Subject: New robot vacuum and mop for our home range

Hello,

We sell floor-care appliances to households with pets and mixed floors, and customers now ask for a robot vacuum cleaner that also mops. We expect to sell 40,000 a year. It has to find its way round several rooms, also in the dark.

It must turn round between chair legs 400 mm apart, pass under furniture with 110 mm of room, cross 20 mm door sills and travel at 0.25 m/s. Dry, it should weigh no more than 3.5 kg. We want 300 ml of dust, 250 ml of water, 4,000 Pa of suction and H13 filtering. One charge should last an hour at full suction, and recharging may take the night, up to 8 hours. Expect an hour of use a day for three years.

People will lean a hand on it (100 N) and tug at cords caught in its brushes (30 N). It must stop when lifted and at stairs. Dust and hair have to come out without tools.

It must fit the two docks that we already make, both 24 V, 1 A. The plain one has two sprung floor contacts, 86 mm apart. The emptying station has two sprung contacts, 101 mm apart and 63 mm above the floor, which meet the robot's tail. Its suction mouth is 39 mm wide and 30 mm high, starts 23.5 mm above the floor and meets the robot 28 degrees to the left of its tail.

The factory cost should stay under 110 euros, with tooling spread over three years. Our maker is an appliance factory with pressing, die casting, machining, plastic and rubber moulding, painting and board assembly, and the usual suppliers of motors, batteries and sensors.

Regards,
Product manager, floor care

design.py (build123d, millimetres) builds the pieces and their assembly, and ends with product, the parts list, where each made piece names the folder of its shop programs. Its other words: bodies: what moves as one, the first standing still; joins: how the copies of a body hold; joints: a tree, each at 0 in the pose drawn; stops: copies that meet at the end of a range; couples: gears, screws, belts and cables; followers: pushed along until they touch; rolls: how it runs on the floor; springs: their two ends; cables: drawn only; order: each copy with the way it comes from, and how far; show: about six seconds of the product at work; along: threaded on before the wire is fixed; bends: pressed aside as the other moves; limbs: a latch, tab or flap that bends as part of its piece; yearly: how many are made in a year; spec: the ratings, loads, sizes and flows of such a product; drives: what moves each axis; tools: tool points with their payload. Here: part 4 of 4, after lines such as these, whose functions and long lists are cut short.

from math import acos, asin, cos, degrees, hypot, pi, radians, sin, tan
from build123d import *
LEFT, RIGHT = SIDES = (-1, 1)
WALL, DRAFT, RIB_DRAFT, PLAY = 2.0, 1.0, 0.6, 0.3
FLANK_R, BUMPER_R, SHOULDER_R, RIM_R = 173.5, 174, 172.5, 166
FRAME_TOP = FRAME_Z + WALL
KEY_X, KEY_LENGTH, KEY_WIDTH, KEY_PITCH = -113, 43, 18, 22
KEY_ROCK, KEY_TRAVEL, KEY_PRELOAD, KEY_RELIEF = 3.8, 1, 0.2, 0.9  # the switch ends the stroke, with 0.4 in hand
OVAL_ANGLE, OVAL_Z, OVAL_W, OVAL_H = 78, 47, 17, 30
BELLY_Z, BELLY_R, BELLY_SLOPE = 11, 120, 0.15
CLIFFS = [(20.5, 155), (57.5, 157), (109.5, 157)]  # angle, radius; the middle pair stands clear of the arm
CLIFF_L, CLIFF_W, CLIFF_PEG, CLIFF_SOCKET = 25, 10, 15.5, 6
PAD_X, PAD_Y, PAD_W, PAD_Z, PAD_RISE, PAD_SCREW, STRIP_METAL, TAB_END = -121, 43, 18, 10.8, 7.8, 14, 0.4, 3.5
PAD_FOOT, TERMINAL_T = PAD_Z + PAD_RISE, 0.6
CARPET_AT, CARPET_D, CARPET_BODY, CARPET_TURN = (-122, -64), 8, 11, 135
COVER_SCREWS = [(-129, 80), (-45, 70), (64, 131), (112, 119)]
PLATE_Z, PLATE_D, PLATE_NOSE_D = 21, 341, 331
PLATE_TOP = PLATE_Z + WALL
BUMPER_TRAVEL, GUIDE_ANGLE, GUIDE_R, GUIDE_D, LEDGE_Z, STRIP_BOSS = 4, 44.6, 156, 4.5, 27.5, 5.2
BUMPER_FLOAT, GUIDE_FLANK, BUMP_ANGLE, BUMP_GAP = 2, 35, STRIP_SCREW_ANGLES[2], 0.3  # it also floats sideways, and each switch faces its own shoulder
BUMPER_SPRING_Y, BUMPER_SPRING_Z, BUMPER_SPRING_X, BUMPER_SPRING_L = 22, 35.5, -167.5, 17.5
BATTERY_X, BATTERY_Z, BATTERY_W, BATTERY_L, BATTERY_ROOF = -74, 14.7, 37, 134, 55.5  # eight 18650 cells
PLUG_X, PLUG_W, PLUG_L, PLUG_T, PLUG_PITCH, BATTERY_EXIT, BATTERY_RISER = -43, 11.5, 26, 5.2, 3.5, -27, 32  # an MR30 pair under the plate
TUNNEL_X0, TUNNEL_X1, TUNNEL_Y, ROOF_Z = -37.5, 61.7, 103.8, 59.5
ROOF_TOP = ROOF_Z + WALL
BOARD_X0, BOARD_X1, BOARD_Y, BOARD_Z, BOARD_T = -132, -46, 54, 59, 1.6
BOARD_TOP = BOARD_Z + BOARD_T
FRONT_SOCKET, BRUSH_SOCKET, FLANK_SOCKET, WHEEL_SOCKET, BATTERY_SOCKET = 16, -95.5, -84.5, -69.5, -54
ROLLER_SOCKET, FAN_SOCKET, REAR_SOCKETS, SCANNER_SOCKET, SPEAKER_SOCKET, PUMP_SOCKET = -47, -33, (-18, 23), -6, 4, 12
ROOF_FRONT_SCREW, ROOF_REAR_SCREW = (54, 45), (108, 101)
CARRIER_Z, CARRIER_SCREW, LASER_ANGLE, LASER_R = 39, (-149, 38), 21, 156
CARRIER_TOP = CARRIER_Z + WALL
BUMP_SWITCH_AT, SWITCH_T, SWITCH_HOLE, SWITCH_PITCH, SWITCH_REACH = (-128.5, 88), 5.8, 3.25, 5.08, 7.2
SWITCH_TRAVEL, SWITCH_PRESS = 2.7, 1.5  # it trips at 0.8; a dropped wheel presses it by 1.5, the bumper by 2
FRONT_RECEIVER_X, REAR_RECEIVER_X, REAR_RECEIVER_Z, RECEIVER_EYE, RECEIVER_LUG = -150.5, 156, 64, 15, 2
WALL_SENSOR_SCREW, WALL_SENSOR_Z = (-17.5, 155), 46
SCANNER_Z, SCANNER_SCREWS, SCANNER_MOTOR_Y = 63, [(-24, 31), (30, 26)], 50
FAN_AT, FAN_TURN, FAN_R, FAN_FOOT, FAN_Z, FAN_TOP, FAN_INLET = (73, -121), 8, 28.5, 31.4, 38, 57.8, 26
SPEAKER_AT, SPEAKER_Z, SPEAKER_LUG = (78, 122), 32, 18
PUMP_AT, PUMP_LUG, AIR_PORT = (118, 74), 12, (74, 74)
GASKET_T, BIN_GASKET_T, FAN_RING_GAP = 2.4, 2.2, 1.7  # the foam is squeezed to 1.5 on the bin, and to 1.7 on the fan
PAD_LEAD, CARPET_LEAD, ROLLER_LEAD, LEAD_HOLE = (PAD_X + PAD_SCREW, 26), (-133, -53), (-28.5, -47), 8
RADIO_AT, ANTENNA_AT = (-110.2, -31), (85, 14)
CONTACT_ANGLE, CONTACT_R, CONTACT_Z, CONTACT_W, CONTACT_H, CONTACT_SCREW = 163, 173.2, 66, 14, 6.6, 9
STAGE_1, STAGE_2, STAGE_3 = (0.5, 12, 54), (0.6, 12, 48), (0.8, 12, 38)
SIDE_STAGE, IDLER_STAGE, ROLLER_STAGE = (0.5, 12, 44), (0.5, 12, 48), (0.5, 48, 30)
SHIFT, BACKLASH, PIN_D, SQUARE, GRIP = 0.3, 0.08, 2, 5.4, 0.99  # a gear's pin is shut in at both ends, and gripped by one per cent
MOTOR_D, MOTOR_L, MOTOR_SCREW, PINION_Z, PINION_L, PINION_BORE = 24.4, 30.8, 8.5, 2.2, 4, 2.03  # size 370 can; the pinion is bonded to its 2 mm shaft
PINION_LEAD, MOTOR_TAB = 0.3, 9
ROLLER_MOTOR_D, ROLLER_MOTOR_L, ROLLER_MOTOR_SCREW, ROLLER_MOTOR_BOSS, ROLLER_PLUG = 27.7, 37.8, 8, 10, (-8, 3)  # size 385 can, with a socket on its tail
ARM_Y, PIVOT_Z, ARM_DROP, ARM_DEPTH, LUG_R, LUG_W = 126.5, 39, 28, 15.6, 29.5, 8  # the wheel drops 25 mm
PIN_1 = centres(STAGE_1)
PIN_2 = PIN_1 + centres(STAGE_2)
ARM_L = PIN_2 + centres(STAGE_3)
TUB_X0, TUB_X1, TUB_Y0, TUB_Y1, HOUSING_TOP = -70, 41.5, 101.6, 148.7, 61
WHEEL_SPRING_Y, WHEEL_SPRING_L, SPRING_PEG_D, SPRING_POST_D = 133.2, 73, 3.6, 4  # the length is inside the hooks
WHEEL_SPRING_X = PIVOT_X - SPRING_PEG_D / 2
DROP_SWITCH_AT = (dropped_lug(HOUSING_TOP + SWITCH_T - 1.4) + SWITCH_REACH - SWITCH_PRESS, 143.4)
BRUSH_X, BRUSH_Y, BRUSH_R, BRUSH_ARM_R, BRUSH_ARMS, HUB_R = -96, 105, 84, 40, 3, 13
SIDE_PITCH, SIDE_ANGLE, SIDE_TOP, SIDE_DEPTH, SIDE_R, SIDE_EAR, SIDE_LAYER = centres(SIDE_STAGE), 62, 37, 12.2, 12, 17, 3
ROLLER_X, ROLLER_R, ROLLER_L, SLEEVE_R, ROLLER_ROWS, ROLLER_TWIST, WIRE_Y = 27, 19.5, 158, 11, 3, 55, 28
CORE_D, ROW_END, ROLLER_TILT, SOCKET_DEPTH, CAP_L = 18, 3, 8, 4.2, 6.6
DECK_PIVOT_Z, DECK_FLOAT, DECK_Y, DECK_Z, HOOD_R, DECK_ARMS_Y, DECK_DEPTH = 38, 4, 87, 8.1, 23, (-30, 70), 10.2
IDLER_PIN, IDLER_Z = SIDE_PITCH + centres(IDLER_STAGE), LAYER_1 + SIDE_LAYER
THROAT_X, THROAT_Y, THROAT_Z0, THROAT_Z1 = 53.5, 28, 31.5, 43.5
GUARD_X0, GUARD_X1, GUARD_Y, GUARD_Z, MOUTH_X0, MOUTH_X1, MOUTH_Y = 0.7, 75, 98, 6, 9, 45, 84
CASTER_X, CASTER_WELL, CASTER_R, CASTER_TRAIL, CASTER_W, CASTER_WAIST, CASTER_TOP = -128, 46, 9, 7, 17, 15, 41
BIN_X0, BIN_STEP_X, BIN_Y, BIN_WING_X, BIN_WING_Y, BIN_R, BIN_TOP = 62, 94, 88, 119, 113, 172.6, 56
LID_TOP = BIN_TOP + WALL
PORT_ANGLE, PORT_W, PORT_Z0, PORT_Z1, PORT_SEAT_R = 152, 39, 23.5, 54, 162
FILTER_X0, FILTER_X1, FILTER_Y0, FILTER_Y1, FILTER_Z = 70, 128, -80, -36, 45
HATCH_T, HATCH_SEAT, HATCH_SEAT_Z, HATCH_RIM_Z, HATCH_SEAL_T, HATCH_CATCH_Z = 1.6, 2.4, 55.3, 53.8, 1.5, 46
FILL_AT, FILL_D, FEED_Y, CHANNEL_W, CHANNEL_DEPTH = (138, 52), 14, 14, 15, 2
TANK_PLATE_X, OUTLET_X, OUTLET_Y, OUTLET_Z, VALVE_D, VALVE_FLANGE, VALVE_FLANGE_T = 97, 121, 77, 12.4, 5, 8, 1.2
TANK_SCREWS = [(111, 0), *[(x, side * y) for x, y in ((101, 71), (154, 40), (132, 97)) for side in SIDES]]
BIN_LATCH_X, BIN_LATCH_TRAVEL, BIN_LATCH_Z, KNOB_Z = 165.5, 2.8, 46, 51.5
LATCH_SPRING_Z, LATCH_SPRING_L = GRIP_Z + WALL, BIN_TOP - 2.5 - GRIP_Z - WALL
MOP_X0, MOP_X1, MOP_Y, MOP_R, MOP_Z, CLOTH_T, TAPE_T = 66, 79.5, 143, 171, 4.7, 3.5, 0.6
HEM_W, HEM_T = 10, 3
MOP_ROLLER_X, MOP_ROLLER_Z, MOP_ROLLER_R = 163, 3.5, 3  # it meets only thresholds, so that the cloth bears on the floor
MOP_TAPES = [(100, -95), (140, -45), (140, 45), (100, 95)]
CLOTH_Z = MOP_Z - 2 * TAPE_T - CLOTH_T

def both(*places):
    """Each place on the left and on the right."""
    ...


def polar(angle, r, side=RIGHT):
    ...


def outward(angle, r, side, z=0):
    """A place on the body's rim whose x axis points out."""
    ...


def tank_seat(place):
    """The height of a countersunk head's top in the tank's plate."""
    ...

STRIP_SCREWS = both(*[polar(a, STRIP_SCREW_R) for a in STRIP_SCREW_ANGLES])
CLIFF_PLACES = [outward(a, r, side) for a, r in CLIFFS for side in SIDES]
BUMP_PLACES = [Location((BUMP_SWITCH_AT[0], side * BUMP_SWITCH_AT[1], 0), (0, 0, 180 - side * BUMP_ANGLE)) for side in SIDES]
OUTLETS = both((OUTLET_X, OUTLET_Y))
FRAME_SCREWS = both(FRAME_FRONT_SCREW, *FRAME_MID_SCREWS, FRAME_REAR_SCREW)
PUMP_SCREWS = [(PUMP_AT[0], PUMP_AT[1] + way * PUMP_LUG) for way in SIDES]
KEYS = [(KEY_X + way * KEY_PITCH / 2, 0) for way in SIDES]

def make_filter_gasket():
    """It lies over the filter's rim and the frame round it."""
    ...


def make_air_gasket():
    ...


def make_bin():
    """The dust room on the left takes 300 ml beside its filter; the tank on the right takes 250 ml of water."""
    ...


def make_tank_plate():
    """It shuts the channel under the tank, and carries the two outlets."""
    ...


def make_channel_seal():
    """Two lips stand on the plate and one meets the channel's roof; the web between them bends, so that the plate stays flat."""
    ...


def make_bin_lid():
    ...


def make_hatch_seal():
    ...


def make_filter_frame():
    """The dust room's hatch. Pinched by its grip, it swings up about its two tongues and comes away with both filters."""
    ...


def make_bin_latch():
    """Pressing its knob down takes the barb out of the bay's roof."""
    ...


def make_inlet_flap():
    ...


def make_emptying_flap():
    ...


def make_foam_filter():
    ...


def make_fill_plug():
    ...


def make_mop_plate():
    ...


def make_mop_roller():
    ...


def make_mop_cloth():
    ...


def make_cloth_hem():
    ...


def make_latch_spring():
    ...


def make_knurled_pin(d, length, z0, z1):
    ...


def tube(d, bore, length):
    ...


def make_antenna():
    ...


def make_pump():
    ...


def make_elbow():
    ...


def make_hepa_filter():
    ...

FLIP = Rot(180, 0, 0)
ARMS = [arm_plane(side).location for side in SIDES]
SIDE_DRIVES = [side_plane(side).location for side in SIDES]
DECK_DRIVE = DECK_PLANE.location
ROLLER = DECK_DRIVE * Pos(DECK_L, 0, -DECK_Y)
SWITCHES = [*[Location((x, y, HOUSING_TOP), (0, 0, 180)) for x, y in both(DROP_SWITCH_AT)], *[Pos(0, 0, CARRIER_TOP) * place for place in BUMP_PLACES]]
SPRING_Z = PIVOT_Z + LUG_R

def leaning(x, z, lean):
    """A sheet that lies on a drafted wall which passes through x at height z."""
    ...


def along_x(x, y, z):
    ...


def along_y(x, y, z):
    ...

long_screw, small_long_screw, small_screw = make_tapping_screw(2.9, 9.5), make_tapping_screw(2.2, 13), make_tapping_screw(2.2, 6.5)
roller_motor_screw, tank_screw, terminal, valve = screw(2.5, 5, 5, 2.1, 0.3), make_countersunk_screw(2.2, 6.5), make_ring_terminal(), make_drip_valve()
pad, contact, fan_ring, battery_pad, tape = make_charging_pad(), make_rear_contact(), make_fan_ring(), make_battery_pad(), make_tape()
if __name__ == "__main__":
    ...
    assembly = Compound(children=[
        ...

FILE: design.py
        *[Pos(x, y, ROOF_TOP) * long_screw for x, y in both(ROOF_FRONT_SCREW, ROOF_REAR_SCREW)],  # Roof screw
        Pos(0, 0, ROOF_Z - BIN_GASKET_T) * make_filter_gasket(),  # Filter gasket-1
        Pos(*AIR_PORT, ROOF_Z - BIN_GASKET_T) * make_air_gasket(),  # Air gasket-1
        Pos(*ANTENNA_AT, ROOF_TOP) * make_antenna(),  # Antenna-1
        Pos(*PUMP_AT, ROOF_TOP) * make_pump(),  # Pump-1
        *[Pos(x, y, ROOF_TOP + 6) * small_screw for x, y in PUMP_SCREWS],  # Pump screw
        Pos(*AIR_PORT, ROOF_TOP) * make_elbow(),  # Air elbow-1
        along_x(AIR_PORT[0] + 4, AIR_PORT[1], ROOF_TOP + 5.6) * tube(4.5, 2.8, 27),  # Air hose-1
        Location() * make_bin(),  # Bin-1
        Location() * make_bin_lid(),  # Bin lid-1
        Pos(BIN_LATCH_X, 0, 0) * make_bin_latch(),  # Bin latch-1
        Pos(BIN_LATCH_X, 0, LATCH_SPRING_Z) * make_latch_spring(),  # Latch spring-1
        leaning(BIN_X0 + WALL, BIN_TOP, DRAFT) * make_inlet_flap(),  # Inlet flap-1
        outward(PORT_ANGLE, PORT_SEAT_R, LEFT) * leaning(0, 10, RIB_DRAFT) * make_emptying_flap(),  # Emptying flap-1
        Pos(0, 0, HATCH_SEAT_Z) * make_hatch_seal(),  # Hatch seal-1
        Location() * make_filter_frame(),  # Filter frame-1
        Pos(0, 0, FILTER_Z) * make_foam_filter(),  # Foam filter-1
        Pos(0, 0, FILTER_Z + 3) * make_hepa_filter(),  # HEPA filter-1
        Pos(*FILL_AT, LID_TOP - 1) * make_fill_plug(),  # Fill plug-1
        Pos(*AIR_PORT, BIN_TOP - VALVE_FLANGE_T) * valve,  # Air valve-1
        Location() * make_tank_plate(),  # Tank plate-1
        Location() * make_channel_seal(),  # Channel seal-1
        *[Pos(x, y, OUTLET_Z) * valve for x, y in OUTLETS],  # Drip valve
        *[Pos(*place, tank_seat(place)) * FLIP * tank_screw for place in TANK_SCREWS],  # Tank screw
        Location() * make_mop_plate(),  # Mop plate-1
        along_y(MOP_ROLLER_X, 0, MOP_ROLLER_Z) * make_mop_roller(),  # Mop roller-1
        along_y(MOP_ROLLER_X, -8, MOP_ROLLER_Z) * make_knurled_pin(PIN_D, 16, 12.8, 15.6),  # Mop pin-1
        *[Pos(x, y, MOP_Z - TAPE_T) * tape for x, y in MOP_TAPES],  # Hook tape
        *[Pos(x, y, MOP_Z - 2 * TAPE_T) * tape for x, y in MOP_TAPES],  # Loop tape
        Pos(0, 0, CLOTH_Z) * make_mop_cloth(),  # Mop cloth-1
        Pos(0, 0, CLOTH_Z + CLOTH_T - HEM_T) * make_cloth_hem(),  # Cloth hem-1
    ])


# The product

WHITE, BLACK, DARK, SMOKED, NATURAL = "#ececec plastic", "#303030 plastic", "#1b1b1d plastic", "#343436 plastic", "#e8e4d8 plastic"
UP, DOWN, FORE, AFT = [0, 0, 1], [0, 0, -1], [-1, 0, 0], [1, 0, 0]
HANDS = [(1, "left", LEFT), (2, "right", RIGHT)]


def made(material, finish, *names, **more):
    return {name: {"folder": name.lower().replace(" ", "_"), "material": material, "finish": finish, **more} for name in names}


def bought(what, *names, **more):
    return {name: {"bought": what, **more} for name in names}


def unit(what, finish, material, grams, **more):
    """The parts of one bought unit, each with its mass."""
    return {name: {"bought": what, "finish": finish, "material": material, "grams": g, **more} for name, g in grams.items()}


def motor_unit(what, name, grams, d=3, pitch=0.5, at=MOTOR_SCREW):
    threads = [{"male": False, "d": d, "pitch": pitch, "from": [0, way * at, 0], "to": [0, way * at, -4]} for way in SIDES]
    return {**unit(what, "zinc steel", "steel", {name: grams}, threads=threads), **unit(what, "steel", "steel", {name + " shaft": 1.2})}


def copies(name, last, first=1):
    return [f"{name}-{k}" for k in range(first, last + 1)]


def share(name, n, each):
    """The n-th set of so many copies."""
    return copies(name, n * each, (n - 1) * each + 1)


def put(names, way=None, travel=40, **more):
    return {"put": [names] if isinstance(names, str) else names, **({"from": way, "travel": travel} if way else {}), **more}


def group(name, *steps):
    return {"group": name, "steps": list(steps)}


def point(place, x=0, y=0, z=0):
    return [round(v, 3) for v in (place * Pos(x, y, z)).position]


def radial(angle, side):
    return [round(v, 4) for v in (*polar(angle, 1, side), 0)]


def hinge(name, on, at, axis, **more):
    return {"name": name, "type": "hinge", "on": on, "moves": name, "at": list(at), "axis": axis, **more}


def slide(name, on, at, axis, span, **more):
    return {"name": name, "type": "slide", "on": on, "moves": name, "at": list(at), "axis": axis, "range": span, **more}


def mesh(follows, drive, ratio, *between):
    return {"follows": follows, "drive": drive, "ratio": -ratio, "between": list(between)}


def ratio(stage):
    return stage[2] / stage[1]


def lead(d, colour, *corners, ends_on="frame"):
    """A cable through these corners, each rounded to three and a half diameters; its last stretch moves with ends_on."""
    corners = [Vector(c) for c in corners]
    ways = [(b - a).normalized() for a, b in zip(corners, corners[1:])]
    stations = [(corners[0], ways[0])]
    for corner, into, out in zip(corners[1:], ways, ways[1:]):
        run = 3.5 * d * tan(radians(into.get_angle(out)) / 2)
        stations += [(corner - into * run, into), (corner + out * run, out)]
    stations.append((corners[-1], ways[-1]))
    return {"d": d, "finish": f"{colour} plastic",
            "through": [[ends_on if k >= len(stations) - 2 else "frame", *[[round(v, 3) for v in vector] for vector in station]] for k, station in enumerate(stations)]}


def sided(side, *corners):
    return [(x, side * y, z) for x, y, z in corners]


def at_level(z, *places):
    return [(x, y, z) for x, y in places]


def motor_steps(n, name, k, out, screws=None):
    """The motor goes on from outside its case, its screws and pinion from inside."""
    back = [-v for v in out]
    return [put([f"{name}-{n}", f"{name} shaft-{n}"], back, 45), put(screws or share("Motor screw", k, 2), out, 25), put(f"Pinion-{k}", out, 25)]


def bearing(k):
    return [f"Bearing outer ring-{k}", f"Bearing inner ring-{k}"]


pieces = {
    **made("ABS", WHITE, "Top frame", "Turret guard", "Turret cap", "Bumper"),
    **made("ABS", "#dedede plastic", "Top disc"),
    **made("PC", WHITE, "Key strip"),
    **made("PC", "#303032 plastic", "Front band", "Left pane", "Right pane"),
    **made("PC", DARK, "Side window"),
    **made("ABS", BLACK, "Chassis", "Bottom cover", "Bumper strip", "Bay roof", "Duct lid", "Sensor carrier", "Left housing", "Right housing", "Arm case",
           "Wheel", "Side case", "Brush hub", "Deck", "Roller core", "Drive plug", "Idle plug", "Guard", "Mop plate", "Filter frame"),
    **made("ABS", SMOKED, "Bin", "Bin lid", "Tank plate"),
    **made("acetal (POM)", NATURAL, "First gear", "Second gear", "Axle gear", "Cluster gear", "Brush gear", "Idler gear", "Roller gear"),
    **made("acetal (POM)", BLACK, "Caster fork", "Roller cap", "Bin latch", "Mop roller"),
    **made("PA6", BLACK, "Caster roller", "Side lid", "Roller lid"),
    **made("PA6-GF30", BLACK, "Left arm lid", "Right arm lid", "Roller case"),
    **made("brass C360", "brass", "Pinion"),
    **made("TPE", "#3a3a3a rubber", "Tyre", "Side brush", "Roller blade"),
    **made("rubber EPDM", "#3a3a3a rubber", "Throat seal"),
    **made("silicone", "#555555 rubber", "Fill plug", "Channel seal"),
    **made("rubber EPDM", "black rubber", "Scraper", "Inlet flap", "Emptying flap"),
    **made("foam", "#303030 foam", "Fan ring", "Filter gasket", "Air gasket", "Battery pad", "Muffler", "Foam filter", "Hatch seal"),
    **made("PET", "#8e8e8e plastic", "Rating label"),
    **made("fabric", "#a5a5a2 fabric", "Mop cloth"),
    **made("fabric", "#7c8494 fabric", "Cloth hem"),
    **made("brass C260", "nickel", "Charging pad", "Rear contact"),
    **made("stainless steel 304", "stainless steel", "Latch spring"),
    **made("stainless steel 304", "stainless steel", "Guard wire", set=True),
    **made("spring steel", "steel", "Wheel spring", "Bumper spring"),
    **made("FR4", "green", "Main board"),
    **bought("TAPPING 2.9x9.5", "Cover screw", "Brush screw", "Wheel screw", finish="blackened steel"),
    **bought("TAPPING 2.9x9.5", "Frame screw", "Housing screw", "Side drive screw", "Caster screw", "Carrier screw", "Scanner screw", "Roof screw"),
    **bought("TAPPING 2.2x13", "Switch screw"),
    **bought("TAPPING 2.2x6.5", "Strip screw", finish="blackened steel"),
    **bought("TAPPING 2.2x6.5", "Turret screw", "Arm screw", "Roller lid screw", "Roller case screw", "Laser screw", "Wall sensor screw", "Speaker screw", "Pump screw", "Receiver screw",
             "Board screw", "Pad screw", "Contact screw"),
    **bought("ISO7045 M3x5", "Motor screw"),  # with a locking patch
    **bought("ISO7045 M2.5x5", "Roller motor screw"),
    **unit("countersunk thread-forming screw ISO 7050 2.2 x 6.5", "stainless steel", "stainless steel", {"Tank screw": 0.2},
           threads=[{"male": True, "d": 2.2, "pitch": -0.8, "from": [0, 0, -1.4], "to": [0, 0, -6.5]}]),
    **unit("needle roller DIN 5402 2 x 13.8, length h13", "steel", "bearing steel", {"Arm pin": 0.34}),  # never longer than its name, so it cannot hold a lid off
    **unit("needle roller DIN 5402 2 x 11.8, length h13", "steel", "bearing steel", {"Side pin": 0.29}),
    **unit("needle roller DIN 5402 2 x 9.8, length h13", "steel", "bearing steel", {"Roller drive pin": 0.24}),
    **unit("knurled pin 2 x 24, knurled at one end", "stainless steel", "stainless steel", {"Caster pin": 0.6}),
    **unit("knurled pin 2 x 16, knurled at one end", "stainless steel", "stainless steel", {"Mop pin": 0.4}),
    **unit("knurled pin 3 x 14, knurled in the middle", "stainless steel", "stainless steel", {"Deck pin": 0.8}),
    **bought("BEARING 688", "Bearing outer ring", "Bearing inner ring"),
    **unit("wide washer DIN 9021, 3.2 x 9 x 0.8", "zinc steel", "steel", {"Caster washer": 0.35}),
    **motor_unit("DC motor 370, 14.4 V 3 W, 4600 rpm, with magnetic encoder", "Wheel motor", 56),
    **motor_unit("DC motor 370, 14.4 V 1.5 W, 7900 rpm", "Side motor", 49),
    **motor_unit("DC motor 385, 14.4 V 11 W, 11000 rpm, 2 mm shaft, with socket", "Roller motor", 78, 2.5, 0.45, ROLLER_MOTOR_SCREW),
    **unit("brushless fan motor 14.4 V 35 W, 28000 rpm, 4000 Pa, with volute and driver", BLACK, "PBT-GF30", {"Fan": 105, "Impeller": 25}),
    **unit("360 degree laser scanner 5 V 2 W with belt motor", "#111111 plastic", "PC", {"Scanner base": 105, "Scanner head": 65}),
    **unit("lithium-ion pack 14.4 V 5200 mAh, 4S2P 18650, with protection board and thermistor", "#2a5caa plastic", "PVC", {"Battery": 400}),
    **unit("keyed three-pole plug and socket MR30, 15 A, mated", "#e0b020 plastic", "PA6", {"Battery plug": 2.5}),
    **unit("diaphragm air pump 5 V 0.6 W, open intake", "#d8d8d8 plastic", "ABS", {"Pump": 15}),
    **unit("speaker 28 mm, 8 ohm 1 W", BLACK, "steel", {"Speaker": 9}),
    **unit("self-adhesive infrared cliff sensor module 3.3 V, with socket", "#48484c plastic", "PC", {"Cliff sensor": 2}),
    **unit("self-adhesive ultrasonic carpet sensor 3.3 V, with socket", DARK, "aluminium", {"Carpet sensor": 2}),
    **unit("time-of-flight wall sensor module 3.3 V", DARK, "PC", {"Wall sensor": 5}),
    **unit("line laser ranging module 3.3 V, class 1", DARK, "PC", {"Line laser": 7}),
    **unit("infrared beacon receiver module 3.3 V", DARK, "PC", {"Beacon receiver": 3}),
    **unit("long-stroke subminiature microswitch 30 V 0.1 A, 2.7 mm travel", BLACK, "PBT-GF30", {"Switch": 0.7, "Switch plunger": 0.1}),
    **unit("soft tact switch 6 x 6 x 5, 1 mm travel, 12 V 50 mA", BLACK, "PA6", {"Key switch": 0.2, "Key button": 0.05}),
    **unit("hose elbow 3 mm", NATURAL, "ABS", {"Air elbow": 0.3}),
    **unit("silicone hose 2.8 x 4.5", "#d9d9d9 rubber", "silicone", {"Air hose": 0.3}),
    **unit("duckbill check valve 5 mm", "#d9d9d9 rubber", "silicone", {"Drip valve": 0.1}),
    **unit("duckbill check valve 5 mm, for air", "#d9d9d9 rubber", "silicone", {"Air valve": 0.1}),
    **unit("crimp ring terminal DIN 46234 2.5-1", "nickel", "copper", {"Ring terminal": 0.3}),
    **unit("self-adhesive 2.4 GHz antenna 40 x 8, with coaxial lead and U.FL plug", DARK, "PET", {"Antenna": 1}),
    **unit("pleated H13 filter cartridge 58 x 44 x 10", "#f4f4f0 plastic", "PP", {"HEPA filter": 9}),
    **unit("nylon bristle tuft", "#2c2c2c fabric", "nylon bristles", {"Tuft": 0.3}),
    **unit("nylon strip brush on a flat back", "#1c1c1c fabric", "nylon bristles", {"Bristle row": 4}),
    **unit("hook and loop tape 20 x 40", "#666666 fabric", "fabric", {"Hook tape": 0.3, "Loop tape": 0.3}),
}

bodies = {
    "frame": ["Chassis-1"],
    "bumper": ["Bumper-1", "Front band-1", "Left pane-1", "Right pane-1", "Bumper strip-1", *copies("Side window", 2), *copies("Strip screw", len(STRIP_SCREWS))],
    "keys": ["Key strip-1"],
    "home key": ["Key button-1"],
    "start key": ["Key button-2"],
    "scanner": ["Scanner head-1"],
    "fan": ["Impeller-1"],
    "deck": ["Deck-1", "Throat seal-1", "Roller case-1", "Roller lid-1", "Roller motor-1", "Roller cap-1", "Guard-1", "Scraper-1", *copies("Deck pin", 2), *copies("Roller drive pin", 2),
             *copies("Roller lid screw", 3), *copies("Roller case screw", 2), *copies("Roller motor screw", 2), *copies("Guard wire", 2), *copies("Bearing outer ring", 4, 3)],
    "roller": ["Roller core-1", "Drive plug-1", "Idle plug-1", "Roller gear-1", "Roller blade-1", *copies("Bristle row", ROLLER_ROWS), *copies("Bearing inner ring", 4, 3)],
    "roller idler": ["Idler gear-1"],
    "roller first gear": ["Cluster gear-5"],
    "roller rotor": ["Roller motor shaft-1", "Pinion-5"],
    "caster": ["Caster fork-1", "Caster pin-1", "Caster washer-1", "Caster screw-1"],
    "caster roller": ["Caster roller-1"],
    "bin": ["Bin-1", "Bin lid-1", "Inlet flap-1", "Emptying flap-1", "Filter frame-1", "Foam filter-1", "HEPA filter-1", "Fill plug-1", "Latch spring-1",
            "Hatch seal-1", "Air valve-1", "Tank plate-1", "Channel seal-1", *copies("Drip valve", 2), *copies("Tank screw", len(TANK_SCREWS))],
    "bin latch": ["Bin latch-1"],
    "mop roller": ["Mop roller-1"],
}
ROLL_AXIS = [0, -1, 0]
joints = [
    slide("bumper", "frame", (-BUMPER_R, 0, PLATE_Z), AFT, [0, BUMPER_TRAVEL]),  # head on; a knock on a flank slides it aft and inward along its V windows
    hinge("keys", "frame", (KEY_X, 0, FRAME_TOP), [0, 1, 0], range=[-KEY_ROCK, KEY_ROCK], holds_by="hand"),  # the two switches centre it
    *[slide(name, "frame", (*at, BOARD_TOP), DOWN, [-KEY_PRELOAD, KEY_TRAVEL - KEY_PRELOAD]) for name, at in zip(("home key", "start key"), KEYS)],
    hinge("scanner", "frame", (0, 0, SCANNER_Z), UP),
    hinge("fan", "frame", (*FAN_AT, FAN_Z), UP),
    hinge("deck", "frame", point(DECK_DRIVE), [0, 1, 0], range=[-DECK_FLOAT, DECK_FLOAT], holds_by="load", lifted=True),
    hinge("roller", "deck", point(ROLLER), ROLL_AXIS),  # its underside runs aft, and flings the dirt up the scraper into the throat
    hinge("roller idler", "deck", point(DECK_DRIVE, IDLER_PIN), ROLL_AXIS),
    hinge("roller first gear", "deck", point(DECK_DRIVE, SIDE_PITCH), ROLL_AXIS),
    hinge("roller rotor", "deck", point(DECK_DRIVE), ROLL_AXIS),
    hinge("caster", "frame", (CASTER_X, 0, PLATE_Z), UP),
    hinge("caster roller", "caster", (CASTER_X + CASTER_TRAIL, 0, CASTER_R), ROLL_AXIS),
    slide("bin latch", "bin", (BIN_LATCH_X, 0, BIN_LATCH_Z), DOWN, [0, BIN_LATCH_TRAVEL]),
    slide("bin", "frame", (BIN_STEP_X, 0, PLATE_TOP), AFT, [0, 115], comes_out=True, after={"bin latch": BIN_LATCH_TRAVEL}),
    hinge("mop roller", "frame", (MOP_ROLLER_X, 0, MOP_ROLLER_Z), ROLL_AXIS),
]
PORT_X, PORT_Y = polar(PORT_ANGLE, 1, LEFT)
limbs = [  # each flap is glued along its top edge only; the robot's fan lifts the first and shuts the second, the station's lifts both
    {"name": "inlet flap", "of": "Inlet flap-1", "box": [[-40, 20, -1], [40, THROAT_Z1 + 4, 2]], "at": [BIN_X0 + WALL + 0.7, 0, THROAT_Z1 + 4], "axis": [0, -1, 0], "range": [0, 60]},
    {"name": "emptying flap", "of": "Emptying flap-1", "box": [[-30, 20, -1], [30, PORT_Z1 - 6, 3]], "at": [*polar(PORT_ANGLE, PORT_SEAT_R + 0.4, LEFT), PORT_Z1 - 6],
     "axis": [PORT_Y, -PORT_X, 0], "range": [0, 40]},
]
couples = [
    mesh("roller idler", "roller", ratio(ROLLER_STAGE), "Idler gear-1", "Roller gear-1"),
    mesh("roller first gear", "roller idler", ratio(IDLER_STAGE), "Cluster gear-5", "Idler gear-1"),
    mesh("roller rotor", "roller first gear", ratio(SIDE_STAGE), "Pinion-5", "Cluster gear-5"),
]
stops = [
    {"joint": "bumper", "at": 0, "between": ["Bumper strip-1", "Chassis-1"]},
    {"joint": "bumper", "at": BUMPER_TRAVEL, "between": ["Bumper-1", "Chassis-1"]},
    *[{"joint": "keys", "at": way * KEY_ROCK, "between": ["Key strip-1", f"Key button-{k}"]} for k, way in enumerate(SIDES, 1)],  # the button has bottomed
    {"joint": "deck", "at": -DECK_FLOAT, "between": ["Deck-1", "Chassis-1"]},
    {"joint": "deck", "at": DECK_FLOAT, "between": ["Deck-1", "Bottom cover-1"]},
    {"joint": "bin latch", "at": 0, "between": ["Bin latch-1", "Bin lid-1"]},
    {"joint": "bin latch", "at": BIN_LATCH_TRAVEL, "between": ["Bin latch-1", "Bin-1"]},
]
drives = [
    {"joint": "roller", "by": ["Roller motor-1", "Roller motor shaft-1"], "rated": 0.05, "peak": 0.14, "speed": 7200},  # 9 to 1; the driver's current limit sets the peak
    {"joint": "scanner", "by": ["Scanner base-1", "Scanner head-1"], "rated": 0.004, "peak": 0.01, "speed": 1800},
    {"joint": "fan", "by": ["Fan-1", "Impeller-1"], "rated": 0.009, "peak": 0.017, "speed": 168000},  # 73 m/s at the 50 mm impeller's tip
]
springs = [{"copy": "Latch spring-1", "from": ["bin", [BIN_LATCH_X, 0, LATCH_SPRING_Z]], "to": ["bin latch", [BIN_LATCH_X, 0, LATCH_SPRING_Z + LATCH_SPRING_L]]}]
joins = [
    ["Top disc-1", "Top frame-1", "snap"], ["Rating label-1", "Bottom cover-1", "glue"],
    ["Turret cap-1", "Turret guard-1", "weld"], ["Duct lid-1", "Bay roof-1", "weld"], ["Bin lid-1", "Bin-1", "weld"],
    *[[name, "Bumper-1", "glue"] for name in ("Front band-1", "Left pane-1", "Right pane-1", *copies("Side window", 2))],
    *[[name, "Main board-1", "solder"] for name in copies("Key switch", 2)],
    *[[name, "Battery-1", "glue"] for name in copies("Battery pad", 2)],
    *[[name, "Fan-1", "glue"] for name in copies("Fan ring", 2)], ["Fan ring-1", "Chassis-1", "glue"], ["Muffler-1", "Chassis-1", "glue"],  # self-adhesive foam
    ["Battery plug-1", "Chassis-1", "glue"],  # tape holds the socket's half; the battery's half pulls out of it
    *[[name, "Chassis-1", "glue"] for name in (*copies("Cliff sensor", len(CLIFF_PLACES)), "Carpet sensor-1")],
    *[[name, "Bay roof-1", "glue"] for name in ("Filter gasket-1", "Air gasket-1", "Air elbow-1", "Antenna-1")],
    ["Air hose-1", "Air elbow-1", "press"], ["Air hose-1", "Pump-1", "press"],  # air from the pump pushes the water out through the drip valves
    *[[name, "Deck-1", "press"] for name in copies("Deck pin", 2)], ["Throat seal-1", "Deck-1", "glue"], ["Guard-1", "Deck-1", "snap"], ["Scraper-1", "Guard-1", "glue"],
    *[[name, "Guard-1", "stake"] for name in copies("Guard wire", 2)],
    *[[name, "Roller case-1", "press"] for name in ("Bearing outer ring-3", *copies("Roller drive pin", 2))], ["Bearing outer ring-4", "Roller cap-1", "press"],
    ["Bearing inner ring-3", "Roller gear-1", "press"], ["Bearing inner ring-4", "Idle plug-1", "press"], ["Pinion-5", "Roller motor shaft-1", "glue"],
    ["Roller drive pin-1", "Roller lid-1", "press"],
    ["Drive plug-1", "Roller core-1", "glue"], ["Idle plug-1", "Roller core-1", "glue"],
    *[["Roller blade-1", name, "overmould"] for name in ("Roller core-1", *copies("Bristle row", ROLLER_ROWS))],
    ["Caster pin-1", "Caster fork-1", "press"],
    ["Inlet flap-1", "Bin-1", "glue"], ["Emptying flap-1", "Bin-1", "glue"], ["Air valve-1", "Bin lid-1", "press"], ["Fill plug-1", "Bin lid-1", "press"],
    *[[name, "Tank plate-1", "press"] for name in copies("Drip valve", 2)],
    ["HEPA filter-1", "Filter frame-1", "press"], ["Filter frame-1", "Bin lid-1", "snap"], ["Hatch seal-1", "Bin lid-1", "glue"],
    ["Mop plate-1", "Bottom cover-1", "snap"], ["Mop pin-1", "Mop plate-1", "press"], ["Cloth hem-1", "Mop cloth-1", "sew"],
    *[[name, "Mop plate-1", "glue"] for name in copies("Hook tape", len(MOP_TAPES))], *[[name, "Mop cloth-1", "sew"] for name in copies("Loop tape", len(MOP_TAPES))],
]
followers = [{"joint": name, "between": [f"Key button-{k}", "Key strip-1"], "toward": -1} for k, name in enumerate(("home key", "start key"), 1)]
modules = []
for n, hand, side in HANDS:
    arm, drive, out, lid, housing = ARMS[n - 1], SIDE_DRIVES[n - 1], [0, side, 0], f"{hand.title()} arm lid-1", f"{hand.title()} housing-1"
    gear_1, gear_2 = share("Cluster gear", n, 2)
    bodies |= {
        f"{hand} arm": [f"Arm case-{n}", lid, f"Wheel motor-{n}", f"Bearing outer ring-{n}", *share("Motor screw", n, 2), *share("Arm pin", n, 2), *share("Arm screw", n, 3)],
        f"{hand} wheel": [f"{name}-{n}" for name in ("Wheel", "Tyre", "Wheel screw", "Axle gear", "Bearing inner ring")],
        f"{hand} second gear": [f"Second gear-{n}"],
        f"{hand} first gear": [f"First gear-{n}"],
        f"{hand} wheel rotor": [f"Wheel motor shaft-{n}", f"Pinion-{n}"],
        f"{hand} brush": [f"Brush hub-{n}", f"Side brush-{n}", f"Brush gear-{n}", f"Brush screw-{n}", *share("Tuft", n, BRUSH_ARMS)],
        f"{hand} brush second gear": [gear_2],
        f"{hand} brush first gear": [gear_1],
        f"{hand} brush rotor": [f"Side motor shaft-{n}", f"Pinion-{n + 2}"],
        f"{hand} drop switch": [f"Switch plunger-{n}"],
        f"{hand} bump switch": [f"Switch plunger-{n + 2}"],
    }
    joints += [
        hinge(f"{hand} arm", "frame", point(arm), [0, 1, 0], range=[0, ARM_DROP], holds_by="load", lifted=True),
        *[hinge(f"{hand} {name}", f"{hand} arm", point(arm, x), ROLL_AXIS) for name, x in (("wheel", ARM_L), ("second gear", PIN_2), ("first gear", PIN_1), ("wheel rotor", 0))],
        *[hinge(f"{hand} brush{name}", "frame", point(drive, k * SIDE_PITCH), [0, 0, side]) for k, name in enumerate((" rotor", " first gear", " second gear", ""))],
        slide(f"{hand} drop switch", "frame", point(SWITCHES[n - 1]), AFT, [0, SWITCH_TRAVEL]),
        slide(f"{hand} bump switch", "frame", point(SWITCHES[n + 1]), [-v for v in radial(BUMP_ANGLE, side)], [0, SWITCH_TRAVEL]),
    ]
    couples += [
        mesh(f"{hand} second gear", f"{hand} wheel", ratio(STAGE_3), f"Second gear-{n}", f"Axle gear-{n}"),
        mesh(f"{hand} first gear", f"{hand} second gear", ratio(STAGE_2), f"First gear-{n}", f"Second gear-{n}"),
        mesh(f"{hand} wheel rotor", f"{hand} first gear", ratio(STAGE_1), f"Pinion-{n}", f"First gear-{n}"),
        mesh(f"{hand} brush second gear", f"{hand} brush", ratio(SIDE_STAGE), gear_2, f"Brush gear-{n}"),
        mesh(f"{hand} brush first gear", f"{hand} brush second gear", ratio(SIDE_STAGE), gear_1, gear_2),
        mesh(f"{hand} brush rotor", f"{hand} brush first gear", ratio(SIDE_STAGE), f"Pinion-{n + 2}", gear_1),
    ]
    stops += [{"joint": f"{hand} arm", "at": at, "between": [lid, housing]} for at in (0, ARM_DROP)]
    followers += [{"joint": f"{hand} drop switch", "between": [f"Switch plunger-{n}", lid], "toward": -1},
                  {"joint": f"{hand} bump switch", "between": [f"Switch plunger-{n + 2}", "Bumper-1"], "toward": -1}]
    drives += [{"joint": f"{hand} wheel", "by": [f"Wheel motor-{n}", f"Wheel motor shaft-{n}"], "rated": 0.17, "peak": 0.6, "speed": 480},  # 57 to 1
               {"joint": f"{hand} brush", "by": [f"Side motor-{n}", f"Side motor shaft-{n}"], "rated": 0.03, "peak": 0.15, "speed": 960}]  # 49 to 1
    springs += [
        {"copy": f"Wheel spring-{n}", "from": [f"{hand} arm", [WHEEL_SPRING_X, side * WHEEL_SPRING_Y, SPRING_Z]], "to": ["frame", [WHEEL_SPRING_X + WHEEL_SPRING_L, side * WHEEL_SPRING_Y, SPRING_Z]]},
        {"copy": f"Bumper spring-{n}", "from": ["bumper", [BUMPER_SPRING_X, side * BUMPER_SPRING_Y, BUMPER_SPRING_Z]], "to": ["frame", [BUMPER_SPRING_X + BUMPER_SPRING_L, side * BUMPER_SPRING_Y, BUMPER_SPRING_Z]]},
    ]
    joins += [
        [f"Tyre-{n}", f"Wheel-{n}", "overmould"], [f"Pinion-{n}", f"Wheel motor shaft-{n}", "glue"], [f"Pinion-{n + 2}", f"Side motor shaft-{n}", "glue"],  # retaining compound
        [f"Bearing inner ring-{n}", f"Axle gear-{n}", "press"],
        *[[name, f"Arm case-{n}", "press"] for name in (f"Bearing outer ring-{n}", *share("Arm pin", n, 2))],
        *[[name, lid, "press"] for name in share("Arm pin", n, 2)],
        *[[name, f"Side case-{n}", "press"] for name in share("Side pin", n, 3)],
        [share("Side pin", n, 3)[0], f"Side lid-{n}", "press"],
        *[[name, f"Side brush-{n}", "overmould"] for name in (f"Brush hub-{n}", *share("Tuft", n, BRUSH_ARMS))],
    ]
    inboard = [0, -side, 0]
    modules += [
        group(f"{hand} wheel", put(f"Wheel-{n}"), put(f"Tyre-{n}", in_place="poured")),  # injected over the hub
        group(f"{hand} arm", put(f"Arm case-{n}"), *motor_steps(n, "Wheel motor", n, out), put(share("Arm pin", n, 2), out), put(bearing(n), out),
              put(f"First gear-{n}", out), put(f"Second gear-{n}", out), put(f"Axle gear-{n}", out), put(lid, out), put(share("Arm screw", n, 3), out),
              put(f"@{hand} wheel", inboard, 60), put(f"Wheel screw-{n}", inboard)),
        group(f"{hand} side drive", put(f"Side case-{n}"), *motor_steps(n, "Side motor", n + 2, DOWN), put(share("Side pin", n, 3), DOWN),
              put(gear_1, DOWN), put(gear_2, DOWN), put(f"Brush gear-{n}", DOWN), put(f"Side lid-{n}", DOWN)),
        group(f"{hand} side brush", put([f"Brush hub-{n}", *share("Tuft", n, BRUSH_ARMS)]), put(f"Side brush-{n}", in_place="poured")),  # injected over hub and tufts
    ]

OUT_LEFT, OUT_RIGHT = [0, -1, 0], [0, 1, 0]
order = [
    *modules,
    group("roller", put("Roller core-1"), *[put(name, point(Location((0, 0, 0), ROLLER.orientation) * Rot(0, 0, k * 360 / ROLLER_ROWS), 1)) for k, name in enumerate(copies("Bristle row", ROLLER_ROWS))],
          put("Roller blade-1", in_place="poured"),  # injected over core and rows
          put("Drive plug-1", OUT_LEFT), put("Idle plug-1", OUT_RIGHT), put(bearing(4), OUT_RIGHT), put("Roller cap-1", OUT_RIGHT)),
    group("roller drive", put("Roller case-1"), *motor_steps(1, "Roller motor", 5, OUT_LEFT, copies("Roller motor screw", 2)), put(copies("Roller drive pin", 2), OUT_LEFT), put(bearing(3), OUT_LEFT),
          put("Cluster gear-5", OUT_LEFT), put("Idler gear-1", OUT_LEFT), put("Roller gear-1", OUT_LEFT), put("Roller lid-1", OUT_LEFT), put(copies("Roller lid screw", 3), OUT_LEFT)),
    group("deck", put("Deck-1"), put("Deck pin-1", OUT_LEFT, 20), put("Deck pin-2", OUT_RIGHT, 20), put("Throat seal-1", AFT),
          put("@roller drive", OUT_LEFT), put(copies("Roller case screw", 2), OUT_LEFT)),
    group("guard", put("Guard-1"), put(copies("Guard wire", 2), DOWN), put("Scraper-1", UP)),
    group("caster", put("Caster fork-1"), put("Caster roller-1", DOWN), put("Caster pin-1", OUT_RIGHT)),
    group("battery", put("Battery-1"), put("Battery pad-1", DOWN), put("Battery pad-2", UP)),
    group("carrier", put("Sensor carrier-1"), put([*copies("Line laser", 2), "Beacon receiver-1"], UP), put(copies("Laser screw", 4), DOWN), put("Receiver screw-1", UP),
          *[put([f"Switch-{k}", f"Switch plunger-{k}"], UP) for k in (3, 4)], put(copies("Switch screw", 4), UP)),
    group("fan", put(["Fan-1", "Impeller-1"]), put("Fan ring-1", DOWN), put("Fan ring-2", UP)),
    group("board", put("Main board-1"), *[put([f"Key switch-{k}", f"Key button-{k}"], UP) for k in (1, 2)]),
    group("pump", put("Pump-1"), put("Air hose-1", FORE), put("Air elbow-1", FORE)),
    group("roof", put("Bay roof-1"), put("Duct lid-1", UP), put(["Filter gasket-1", "Air gasket-1"], DOWN),
          *[put(f"Rear contact-{n}", radial(CONTACT_ANGLE, side), 20) for n, _, side in HANDS], put(copies("Contact screw", 2), UP),
          put(["Beacon receiver-2", "Antenna-1"], UP), put("@pump", UP), put(["Receiver screw-2", *copies("Pump screw", 2)], UP)),
    group("top", put("Top frame-1"), put("Turret guard-1", UP), put(copies("Turret screw", 4), DOWN), put("Turret cap-1", UP)),
    group("bumper", put("Bumper-1"), put("Front band-1", FORE), put(["Left pane-1", "Right pane-1"], FORE),
          *[put(f"Side window-{n}", [-v for v in radial(OVAL_ANGLE, side)]) for n, _, side in HANDS]),
    group("cover", put("Bottom cover-1"), put("Rating label-1", DOWN)),
    group("tank plate", put("Tank plate-1"), put([*copies("Drip valve", 2), "Channel seal-1"], UP)),
    group("hatch", put("Filter frame-1"), put("Foam filter-1", UP), put("HEPA filter-1", UP)),
    group("bin", put("Bin-1"), put("@tank plate", DOWN), put(copies("Tank screw", len(TANK_SCREWS)), DOWN), put(["Inlet flap-1", "Emptying flap-1"], UP),
          put("Latch spring-1", UP), put("Bin latch-1", UP), put("Bin lid-1", UP), put(["Hatch seal-1", "Air valve-1", "Fill plug-1"], UP), put("@hatch", UP)),
    group("cloth", put("Mop cloth-1"), put("Cloth hem-1", FORE), put(copies("Loop tape", len(MOP_TAPES)), UP)),
    group("mop", put("Mop plate-1"), put("Mop roller-1", DOWN), put("Mop pin-1", OUT_RIGHT, 18), put(copies("Hook tape", len(MOP_TAPES)), DOWN), put("@cloth", DOWN)),
    # on its back: all that is wired from below
    put("Chassis-1"), put([*copies("Cliff sensor", len(CLIFF_PLACES)), "Carpet sensor-1", "Battery plug-1", *copies("Charging pad", 2)], DOWN),
    put(copies("Ring terminal", 2), DOWN), put(copies("Pad screw", 2), DOWN),
    # upright: every lead is plugged in before the top goes on
    put("Muffler-1", UP, 50),
    put("@left arm", UP, 80), put("@right arm", UP, 80), put(["Left housing-1", "Right housing-1"], UP), put(copies("Housing screw", 6), UP),
    *[put([f"Switch-{k}", f"Switch plunger-{k}"], UP) for k in (1, 2)], put(copies("Wheel spring", 2), UP),
    put("@left side drive", UP, 70), put("@right side drive", UP, 70), put(copies("Side drive screw", 4), UP, 60),
    put("@caster", DOWN), put("Caster washer-1", UP), put("Caster screw-1", UP),
    put(copies("Bumper spring", 2), UP), put("@carrier", UP), put(copies("Carrier screw", 2), UP),
    put([*copies("Wall sensor", 2), "Speaker-1"], UP, 50), put([*copies("Wall sensor screw", 2), *copies("Speaker screw", 2)], UP, 50), put("@fan", UP, 50),
    put("@board", UP), put(copies("Board screw", 4), UP), put("@bin", AFT, 120), put("@roof", UP), put(copies("Roof screw", 4), UP),
    put(["Scanner base-1", "Scanner head-1"], UP), put(copies("Scanner screw", 4), UP),
    put("@top", UP, 90), put(copies("Frame screw", len(FRAME_SCREWS)), UP), put("Key strip-1", UP), put("Top disc-1", UP),
    put("@bumper", FORE, 190),
    # on its back again: deck and battery lie in their bays by their weight, and are plugged in from this side
    put("Bumper strip-1", DOWN), put(copies("Strip screw", len(STRIP_SCREWS)), DOWN),
    put("@deck", DOWN, 60), put("@battery", DOWN, 60), put("@cover", DOWN, 50), put(copies("Cover screw", 2 * len(COVER_SCREWS)), DOWN),
    put("@roller", turn={"at": point(ROLLER, z=ROLLER_L / 2 - SOCKET_DEPTH / 2), "axis": FORE, "angle": ROLLER_TILT}, path=[[0, 7, -1], [0, 0, -50]]),  # as its user does
    put("@guard", DOWN),  # by hand its front hooks are tucked in first
    put("@left side brush", DOWN), put("@right side brush", DOWN), put(copies("Brush screw", 2), DOWN),
    put("@mop", DOWN),
]

# Supply rails, all on the main board:
#   14.4 V, 6 A peak: the battery, through its protection board, its plug and a 7 A fuse; the white wire is its thermistor's.
#     From a 24 V, 1 A dock on the pads or the rear contacts, a BQ24650 charges it at 1.2 A to 16.8 V, also from flat and with no help from the controller.
#   5 V, 1.5 A: a TPS5430 step-down, fed by the battery or the dock.  3.3 V, 0.5 A: an AMS1117 from 5 V.
#     The start key or the dock switches both on, and the controller holds them on. Switched off, the robot draws 0.15 mA.
# Drivers and inputs:
#   wheel motors: a DRV8870 each on 14.4 V, limited to 0.6 A; their encoders on 3.3 V; one six-core lead each
#   roller motor: a DRV8870 on 14.4 V, limited to 1.65 A; side motors: an AO3400A each on 14.4 V, over a shunt by which the controller cuts them at 0.24 A;
#     a red and a black wire each
#   fan: its own driver on 14.4 V, 2.5 A, behind a load switch, with speed and tachometer lines; one six-core lead
#   scanner: 5 V, its belt motor on an AO3400A; pump: an AO3400A on 5 V; speaker: a PAM8302 on 5 V; Wi-Fi: a coaxial lead to the antenna on the bay's roof
#   front looms: line lasers, front cliff sensors, bump switches, charging pads, the carpet sensor (left) and the front receiver (right)
#   flank looms: middle cliff sensors, wall sensors, drop switches; rear looms: rear cliff sensors, rear contacts, the rear receiver (left)
#   The start key, a drop switch, a cliff or a stall makes the controller switch off all drivers.
SIGNAL, WIRE, LOOM, TRUNK, PLUG_Z, SLOT = 0.9, 1.1, 1.6, 2.5, BOARD_TOP + 2.5, 2.5
LEVELS = [PLUG_Z + 1.8 * k for k in range(4)]
FRONT_CLIFF, MID_CLIFF, REAR_CLIFF = (polar(angle, r) for angle, r in CLIFFS)
ROUND_LEFT, ROUND_RIGHT = [(-36, -29), (-26, -39), (22, -39)], [(-38, 42), (-16, 68), (30, 68)]
CLIFF_TOP, CARPET_END = PLATE_Z + CLIFF_SOCKET, point(Location((*CARPET_AT, 0), (0, 0, CARPET_TURN)), 8)[:2]
CONTACT_END = [polar(CONTACT_ANGLE, r) for r in (144, CONTACT_R - CONTACT_SCREW - TAB_END)]


def from_front(slot, turn_x):
    return at_level(PLUG_Z, (BOARD_X0, FRONT_SOCKET + slot * SLOT), (turn_x, FRONT_SOCKET + slot * SLOT))


def from_side(x, turn_y):
    return at_level(PLUG_Z, (x, BOARD_Y), (x, turn_y))


def from_rear(y, turn_x=-38):
    return at_level(PLUG_Z, (BOARD_X1, y), (turn_x, y))


cables = [
    lead(LOOM, "grey", *from_front(-2, -142), (-142, 11, CARRIER_TOP + 3.2), (FRONT_RECEIVER_X - 4, 11, CARRIER_TOP + 3.2)),
    lead(LOOM, "grey", *sided(LEFT, *from_front(-2, -139)), *at_level(45, (-139, -11), (-129, -32), CARPET_LEAD), *at_level(PLATE_Z - 3, CARPET_LEAD, CARPET_END)),
    lead(TRUNK, "black", *from_rear(SCANNER_SOCKET, -43), (-35.5, SCANNER_SOCKET, SCANNER_Z + 3), (-32.5, SCANNER_SOCKET, SCANNER_Z + 3)),
    lead(TRUNK, "black", *from_rear(FAN_SOCKET, -40), *at_level(PLUG_Z, (-31, -42), (-10, -44), (40, -84), (44.5, -107.5)), *at_level(FAN_FOOT + 0.8, (44.5, -107.5), (55.2, -111.9))),
    lead(LOOM, "grey", *from_rear(REAR_SOCKETS[0] + SLOT), *at_level(LEVELS[0], *ROUND_LEFT, (40, -32), (46, -8)), *at_level(REAR_RECEIVER_Z + 3.2, (140, -8), (REAR_RECEIVER_X + 4, -8))),
    lead(LOOM, "black", *from_rear(REAR_SOCKETS[0], -39), *at_level(LEVELS[1], *ROUND_LEFT, (41, -33), (48, -11), (137.7, -11)), *sided(LEFT, *at_level(CONTACT_Z, *CONTACT_END))),
    lead(LOOM, "grey", *from_rear(REAR_SOCKETS[0] - SLOT, -40), *at_level(LEVELS[2], (-37, -31), (-24, -44), (36, -80), (45, -135)), *sided(LEFT, (*REAR_CLIFF, 60), (*REAR_CLIFF, CLIFF_TOP))),
    lead(LOOM, "grey", *from_rear(REAR_SOCKETS[1] + SLOT), *at_level(LEVELS[0], *ROUND_RIGHT, (45, 100), REAR_CLIFF), (*REAR_CLIFF, CLIFF_TOP)),
    lead(LOOM, "red", *from_rear(REAR_SOCKETS[1]), *at_level(LEVELS[1], *ROUND_RIGHT, (80, 42)), *at_level(CONTACT_Z, *CONTACT_END)),
    lead(WIRE, "grey", *at_level(PLUG_Z + 1, (RADIO_AT[0] - 6, RADIO_AT[1] - 7), RADIO_AT), *at_level(LEVELS[3], (-96, -28), *ROUND_LEFT, (42, -28)), (52, ANTENNA_AT[1], ROOF_TOP + 2),
         *at_level(ROOF_TOP + 1.2, (58, ANTENNA_AT[1]), (ANTENNA_AT[0] - 20, ANTENNA_AT[1]))),
]
for colour, d, way in (("red", 1.8, 1), ("white", WIRE, 0), ("black", 1.8, -1)):
    x, y, z, pin = PLUG_X + way * PLUG_PITCH, BATTERY_EXIT - way * PLUG_PITCH, PLATE_Z - PLUG_T / 2, BATTERY_SOCKET + 4 * way
    cables += [lead(d, colour, *at_level(z, (BATTERY_X + BATTERY_W / 2 - 1.8, y), (x, y), (x, -PLUG_L / 2))),
               lead(d, colour, *at_level(z, (x, PLUG_L / 2), (x, BATTERY_RISER)), *at_level(50, (x, BATTERY_RISER), (x, 74)), *at_level(65, (pin, 74), (pin, BOARD_Y)))]
for colour, way in (("red", 1), ("black", -1)):
    x, y, z = point(DECK_DRIVE, ROLLER_PLUG[0] - way, ROLLER_PLUG[1], -ROLLER_MOTOR_L - 6)
    down = (ROLLER_LEAD[0] - way, ROLLER_LEAD[1] - way)
    cables += [
        lead(WIRE, colour, *from_rear(PUMP_SOCKET + 0.6 * way), *at_level(LEVELS[2] + 0.6 * way, (-38, 24), *ROUND_RIGHT, (70, 56), (138 + 2 * way, 56), (138 + 2 * way, PUMP_AT[1] - 7.7))),
        lead(WIRE, colour, *from_rear(SPEAKER_SOCKET + 0.6 * way), *at_level(LEVELS[3] + 0.6 + 0.6 * way, (-38, 17), *ROUND_RIGHT, (55, SPEAKER_AT[1] + 2 * way)),
             *at_level(SPEAKER_Z + 2.5, (55, SPEAKER_AT[1] + 2 * way), (SPEAKER_AT[0] - 13.8, SPEAKER_AT[1] + 2 * way))),
        lead(WIRE, colour, *from_rear(down[1], down[0]), *at_level(ROOF_Z - 5, down, (down[0], -4)), (x, -4, z), (x, y, z), ends_on="deck"),  # its loop lets the deck be drawn out and unplugged
    ]
    for side, drive in zip(SIDES, SIDE_DRIVES):
        x, y, z = point(drive, way * MOTOR_TAB, 0, -MOTOR_L - 1.4)
        cables.append(lead(WIRE, colour, *sided(side, *from_side(BRUSH_SOCKET + way, abs(y))), (BRUSH_SOCKET - 7, y, z), (x + 0.6, y, z)))
for _, hand, side in HANDS:
    laser, drop = polar(LASER_ANGLE, LASER_R), DROP_SWITCH_AT
    routes = [
        ("grey", *from_front(0, -143), *at_level(33, (-143, FRONT_SOCKET), (-129, 30), (-133, 46), FRONT_CLIFF), (*FRONT_CLIFF, CLIFF_TOP)),
        ("red" if side == RIGHT else "black", *from_front(-1, -139), *at_level(48, (-139, FRONT_SOCKET - SLOT), PAD_LEAD), *at_level(PAD_FOOT - 1.7, PAD_LEAD, (PAD_LEAD[0], PAD_Y - 10))),
        ("grey", *from_side(FLANK_SOCKET - SLOT, 100), (*MID_CLIFF, PLUG_Z), (*MID_CLIFF, CLIFF_TOP)),
        ("grey", *from_side(FLANK_SOCKET, 100), *at_level(66, (-80, 130), (-70, 149.5), (-34, WALL_SENSOR_SCREW[1] - 1.5)), (-34, WALL_SENSOR_SCREW[1] - 1.5, WALL_SENSOR_Z + 13)),
    ]
    cables += [lead(LOOM, colour, *sided(side, *corners)) for colour, *corners in routes]
    cables.append(lead(TRUNK, "black", *sided(side, *from_front(1, -150.5), (*laser, PLUG_Z), (*laser, CARRIER_TOP + 13))))
    for colour, lift, terminal in (("white", 0.5, -SWITCH_PITCH), ("black", -0.5, 0)):  # each switch's common and its make contact
        behind, at = (point(BUMP_PLACES[1], x, -terminal)[:2] for x in (-6.5, -2.2))
        routes = [
            [*from_front(2, -145.5), *at_level(LEVELS[1], (-145.5, 32), (-134, 68), behind), *at_level(CARRIER_TOP + SWITCH_T / 2, behind, at)],
            [*from_side(FLANK_SOCKET + SLOT, 100),
             *at_level(HOUSING_TOP + SWITCH_T / 2, (-74, 138), (-62, drop[1] + 8.4), (-14, drop[1] + 8.4), (-14, drop[1] + terminal), (drop[0] + 2.2, drop[1] + terminal))],
        ]
        cables += [lead(SIGNAL, colour, *sided(side, *[(x, y, z + lift) for x, y, z in corners])) for corners in routes]
    x, y, z = point(ARMS[side > 0], -8.6, 0, -MOTOR_L - 6)
    cables.append(lead(TRUNK, "black", *sided(side, *from_side(WHEEL_SOCKET, 76), (x, 76, z)), (x, y, z), ends_on=f"{hand} arm"))

flows = [  # from the roller's mouth into the bin; from the filter to the fan; from the pump into the tank; from the tank to each outlet
    {"of": "air", "bar": 0.04, "in": [MOUTH_X1 - 2, 0, 17], "out": [80, 0, (THROAT_Z0 + THROAT_Z1) / 2], "open": {"inlet flap": 60}, "shut": {"inlet flap": 0}, "bore": 8},
    {"of": "air", "bar": 0.04, "in": [(FILTER_X0 + FILTER_X1) / 2, (FILTER_Y0 + FILTER_Y1) / 2, ROOF_Z], "out": [*FAN_AT, FAN_TOP], "bore": 8},
    {"of": "air", "bar": 0.05, "in": [AIR_PORT[0] + 16, AIR_PORT[1], ROOF_TOP + 5.6], "out": [*AIR_PORT, BIN_TOP - 3], "bore": 1.5},
    *[{"of": "water", "bar": 0.05, "in": [OUTLET_X, FEED_Y, BELLY_Z + WALL + CHANNEL_DEPTH + 1], "out": [x, y, OUTLET_Z], "bore": 0.6} for x, y in OUTLETS],
]

product = {
    "name": "Robot vacuum and mop",
    "yearly": 40000,
    "pieces": pieces,
    "bodies": bodies,
    "joins": joins,
    "joints": joints,
    "stops": stops,
    "couples": couples,
    "followers": followers,
    "limbs": limbs,
    "bends": [["Throat seal-1", "Bin-1"]],
    "springs": springs,
    "drives": drives,
    "rolls": {"along": FORE, "wheels": [["left wheel", "Tyre-1"], ["right wheel", "Tyre-2"], ["caster roller", "Caster roller-1"]]},
    "tools": [{"on": "Bin-1", "at": [125, 0, 35], "payload_kg": 0.35}],  # 250 ml of water and a full load of dust
    "cables": cables,
    "order": order,
    "show": [
        {"move": {"keys": KEY_ROCK}, "seconds": 0.2},
        {"move": {"keys": 0, "inlet flap": 60, "scanner": 360, "fan": 720, "left brush": 180, "right brush": 180, "roller": 360}, "seconds": 1},
        {"move": {"roll": 300, "scanner": 1440, "fan": 3600, "left brush": 900, "right brush": 900, "roller": 2160}, "seconds": 2.5, "steady": True},
        {"move": {"bumper": BUMPER_TRAVEL, "deck": -3, "scanner": 1620}, "seconds": 0.4},
        {"move": {"roll": 150, "bumper": 0, "deck": 0, "caster": 180, "scanner": 2160, "fan": 5040, "left brush": 1260, "right brush": 1260, "roller": 2880}, "seconds": 1.2},
        {"move": {"inlet flap": 0, "bin latch": BIN_LATCH_TRAVEL}, "seconds": 0.3},
        {"move": {"bin": 80}, "seconds": 0.8},
        {"move": {"bin": 0}, "seconds": 0.6},
    ],
    "spec": {"size": [None, 348, 98], "grams": 3100, "volts": 14.4, "watts": 50, "flows": flows},
}
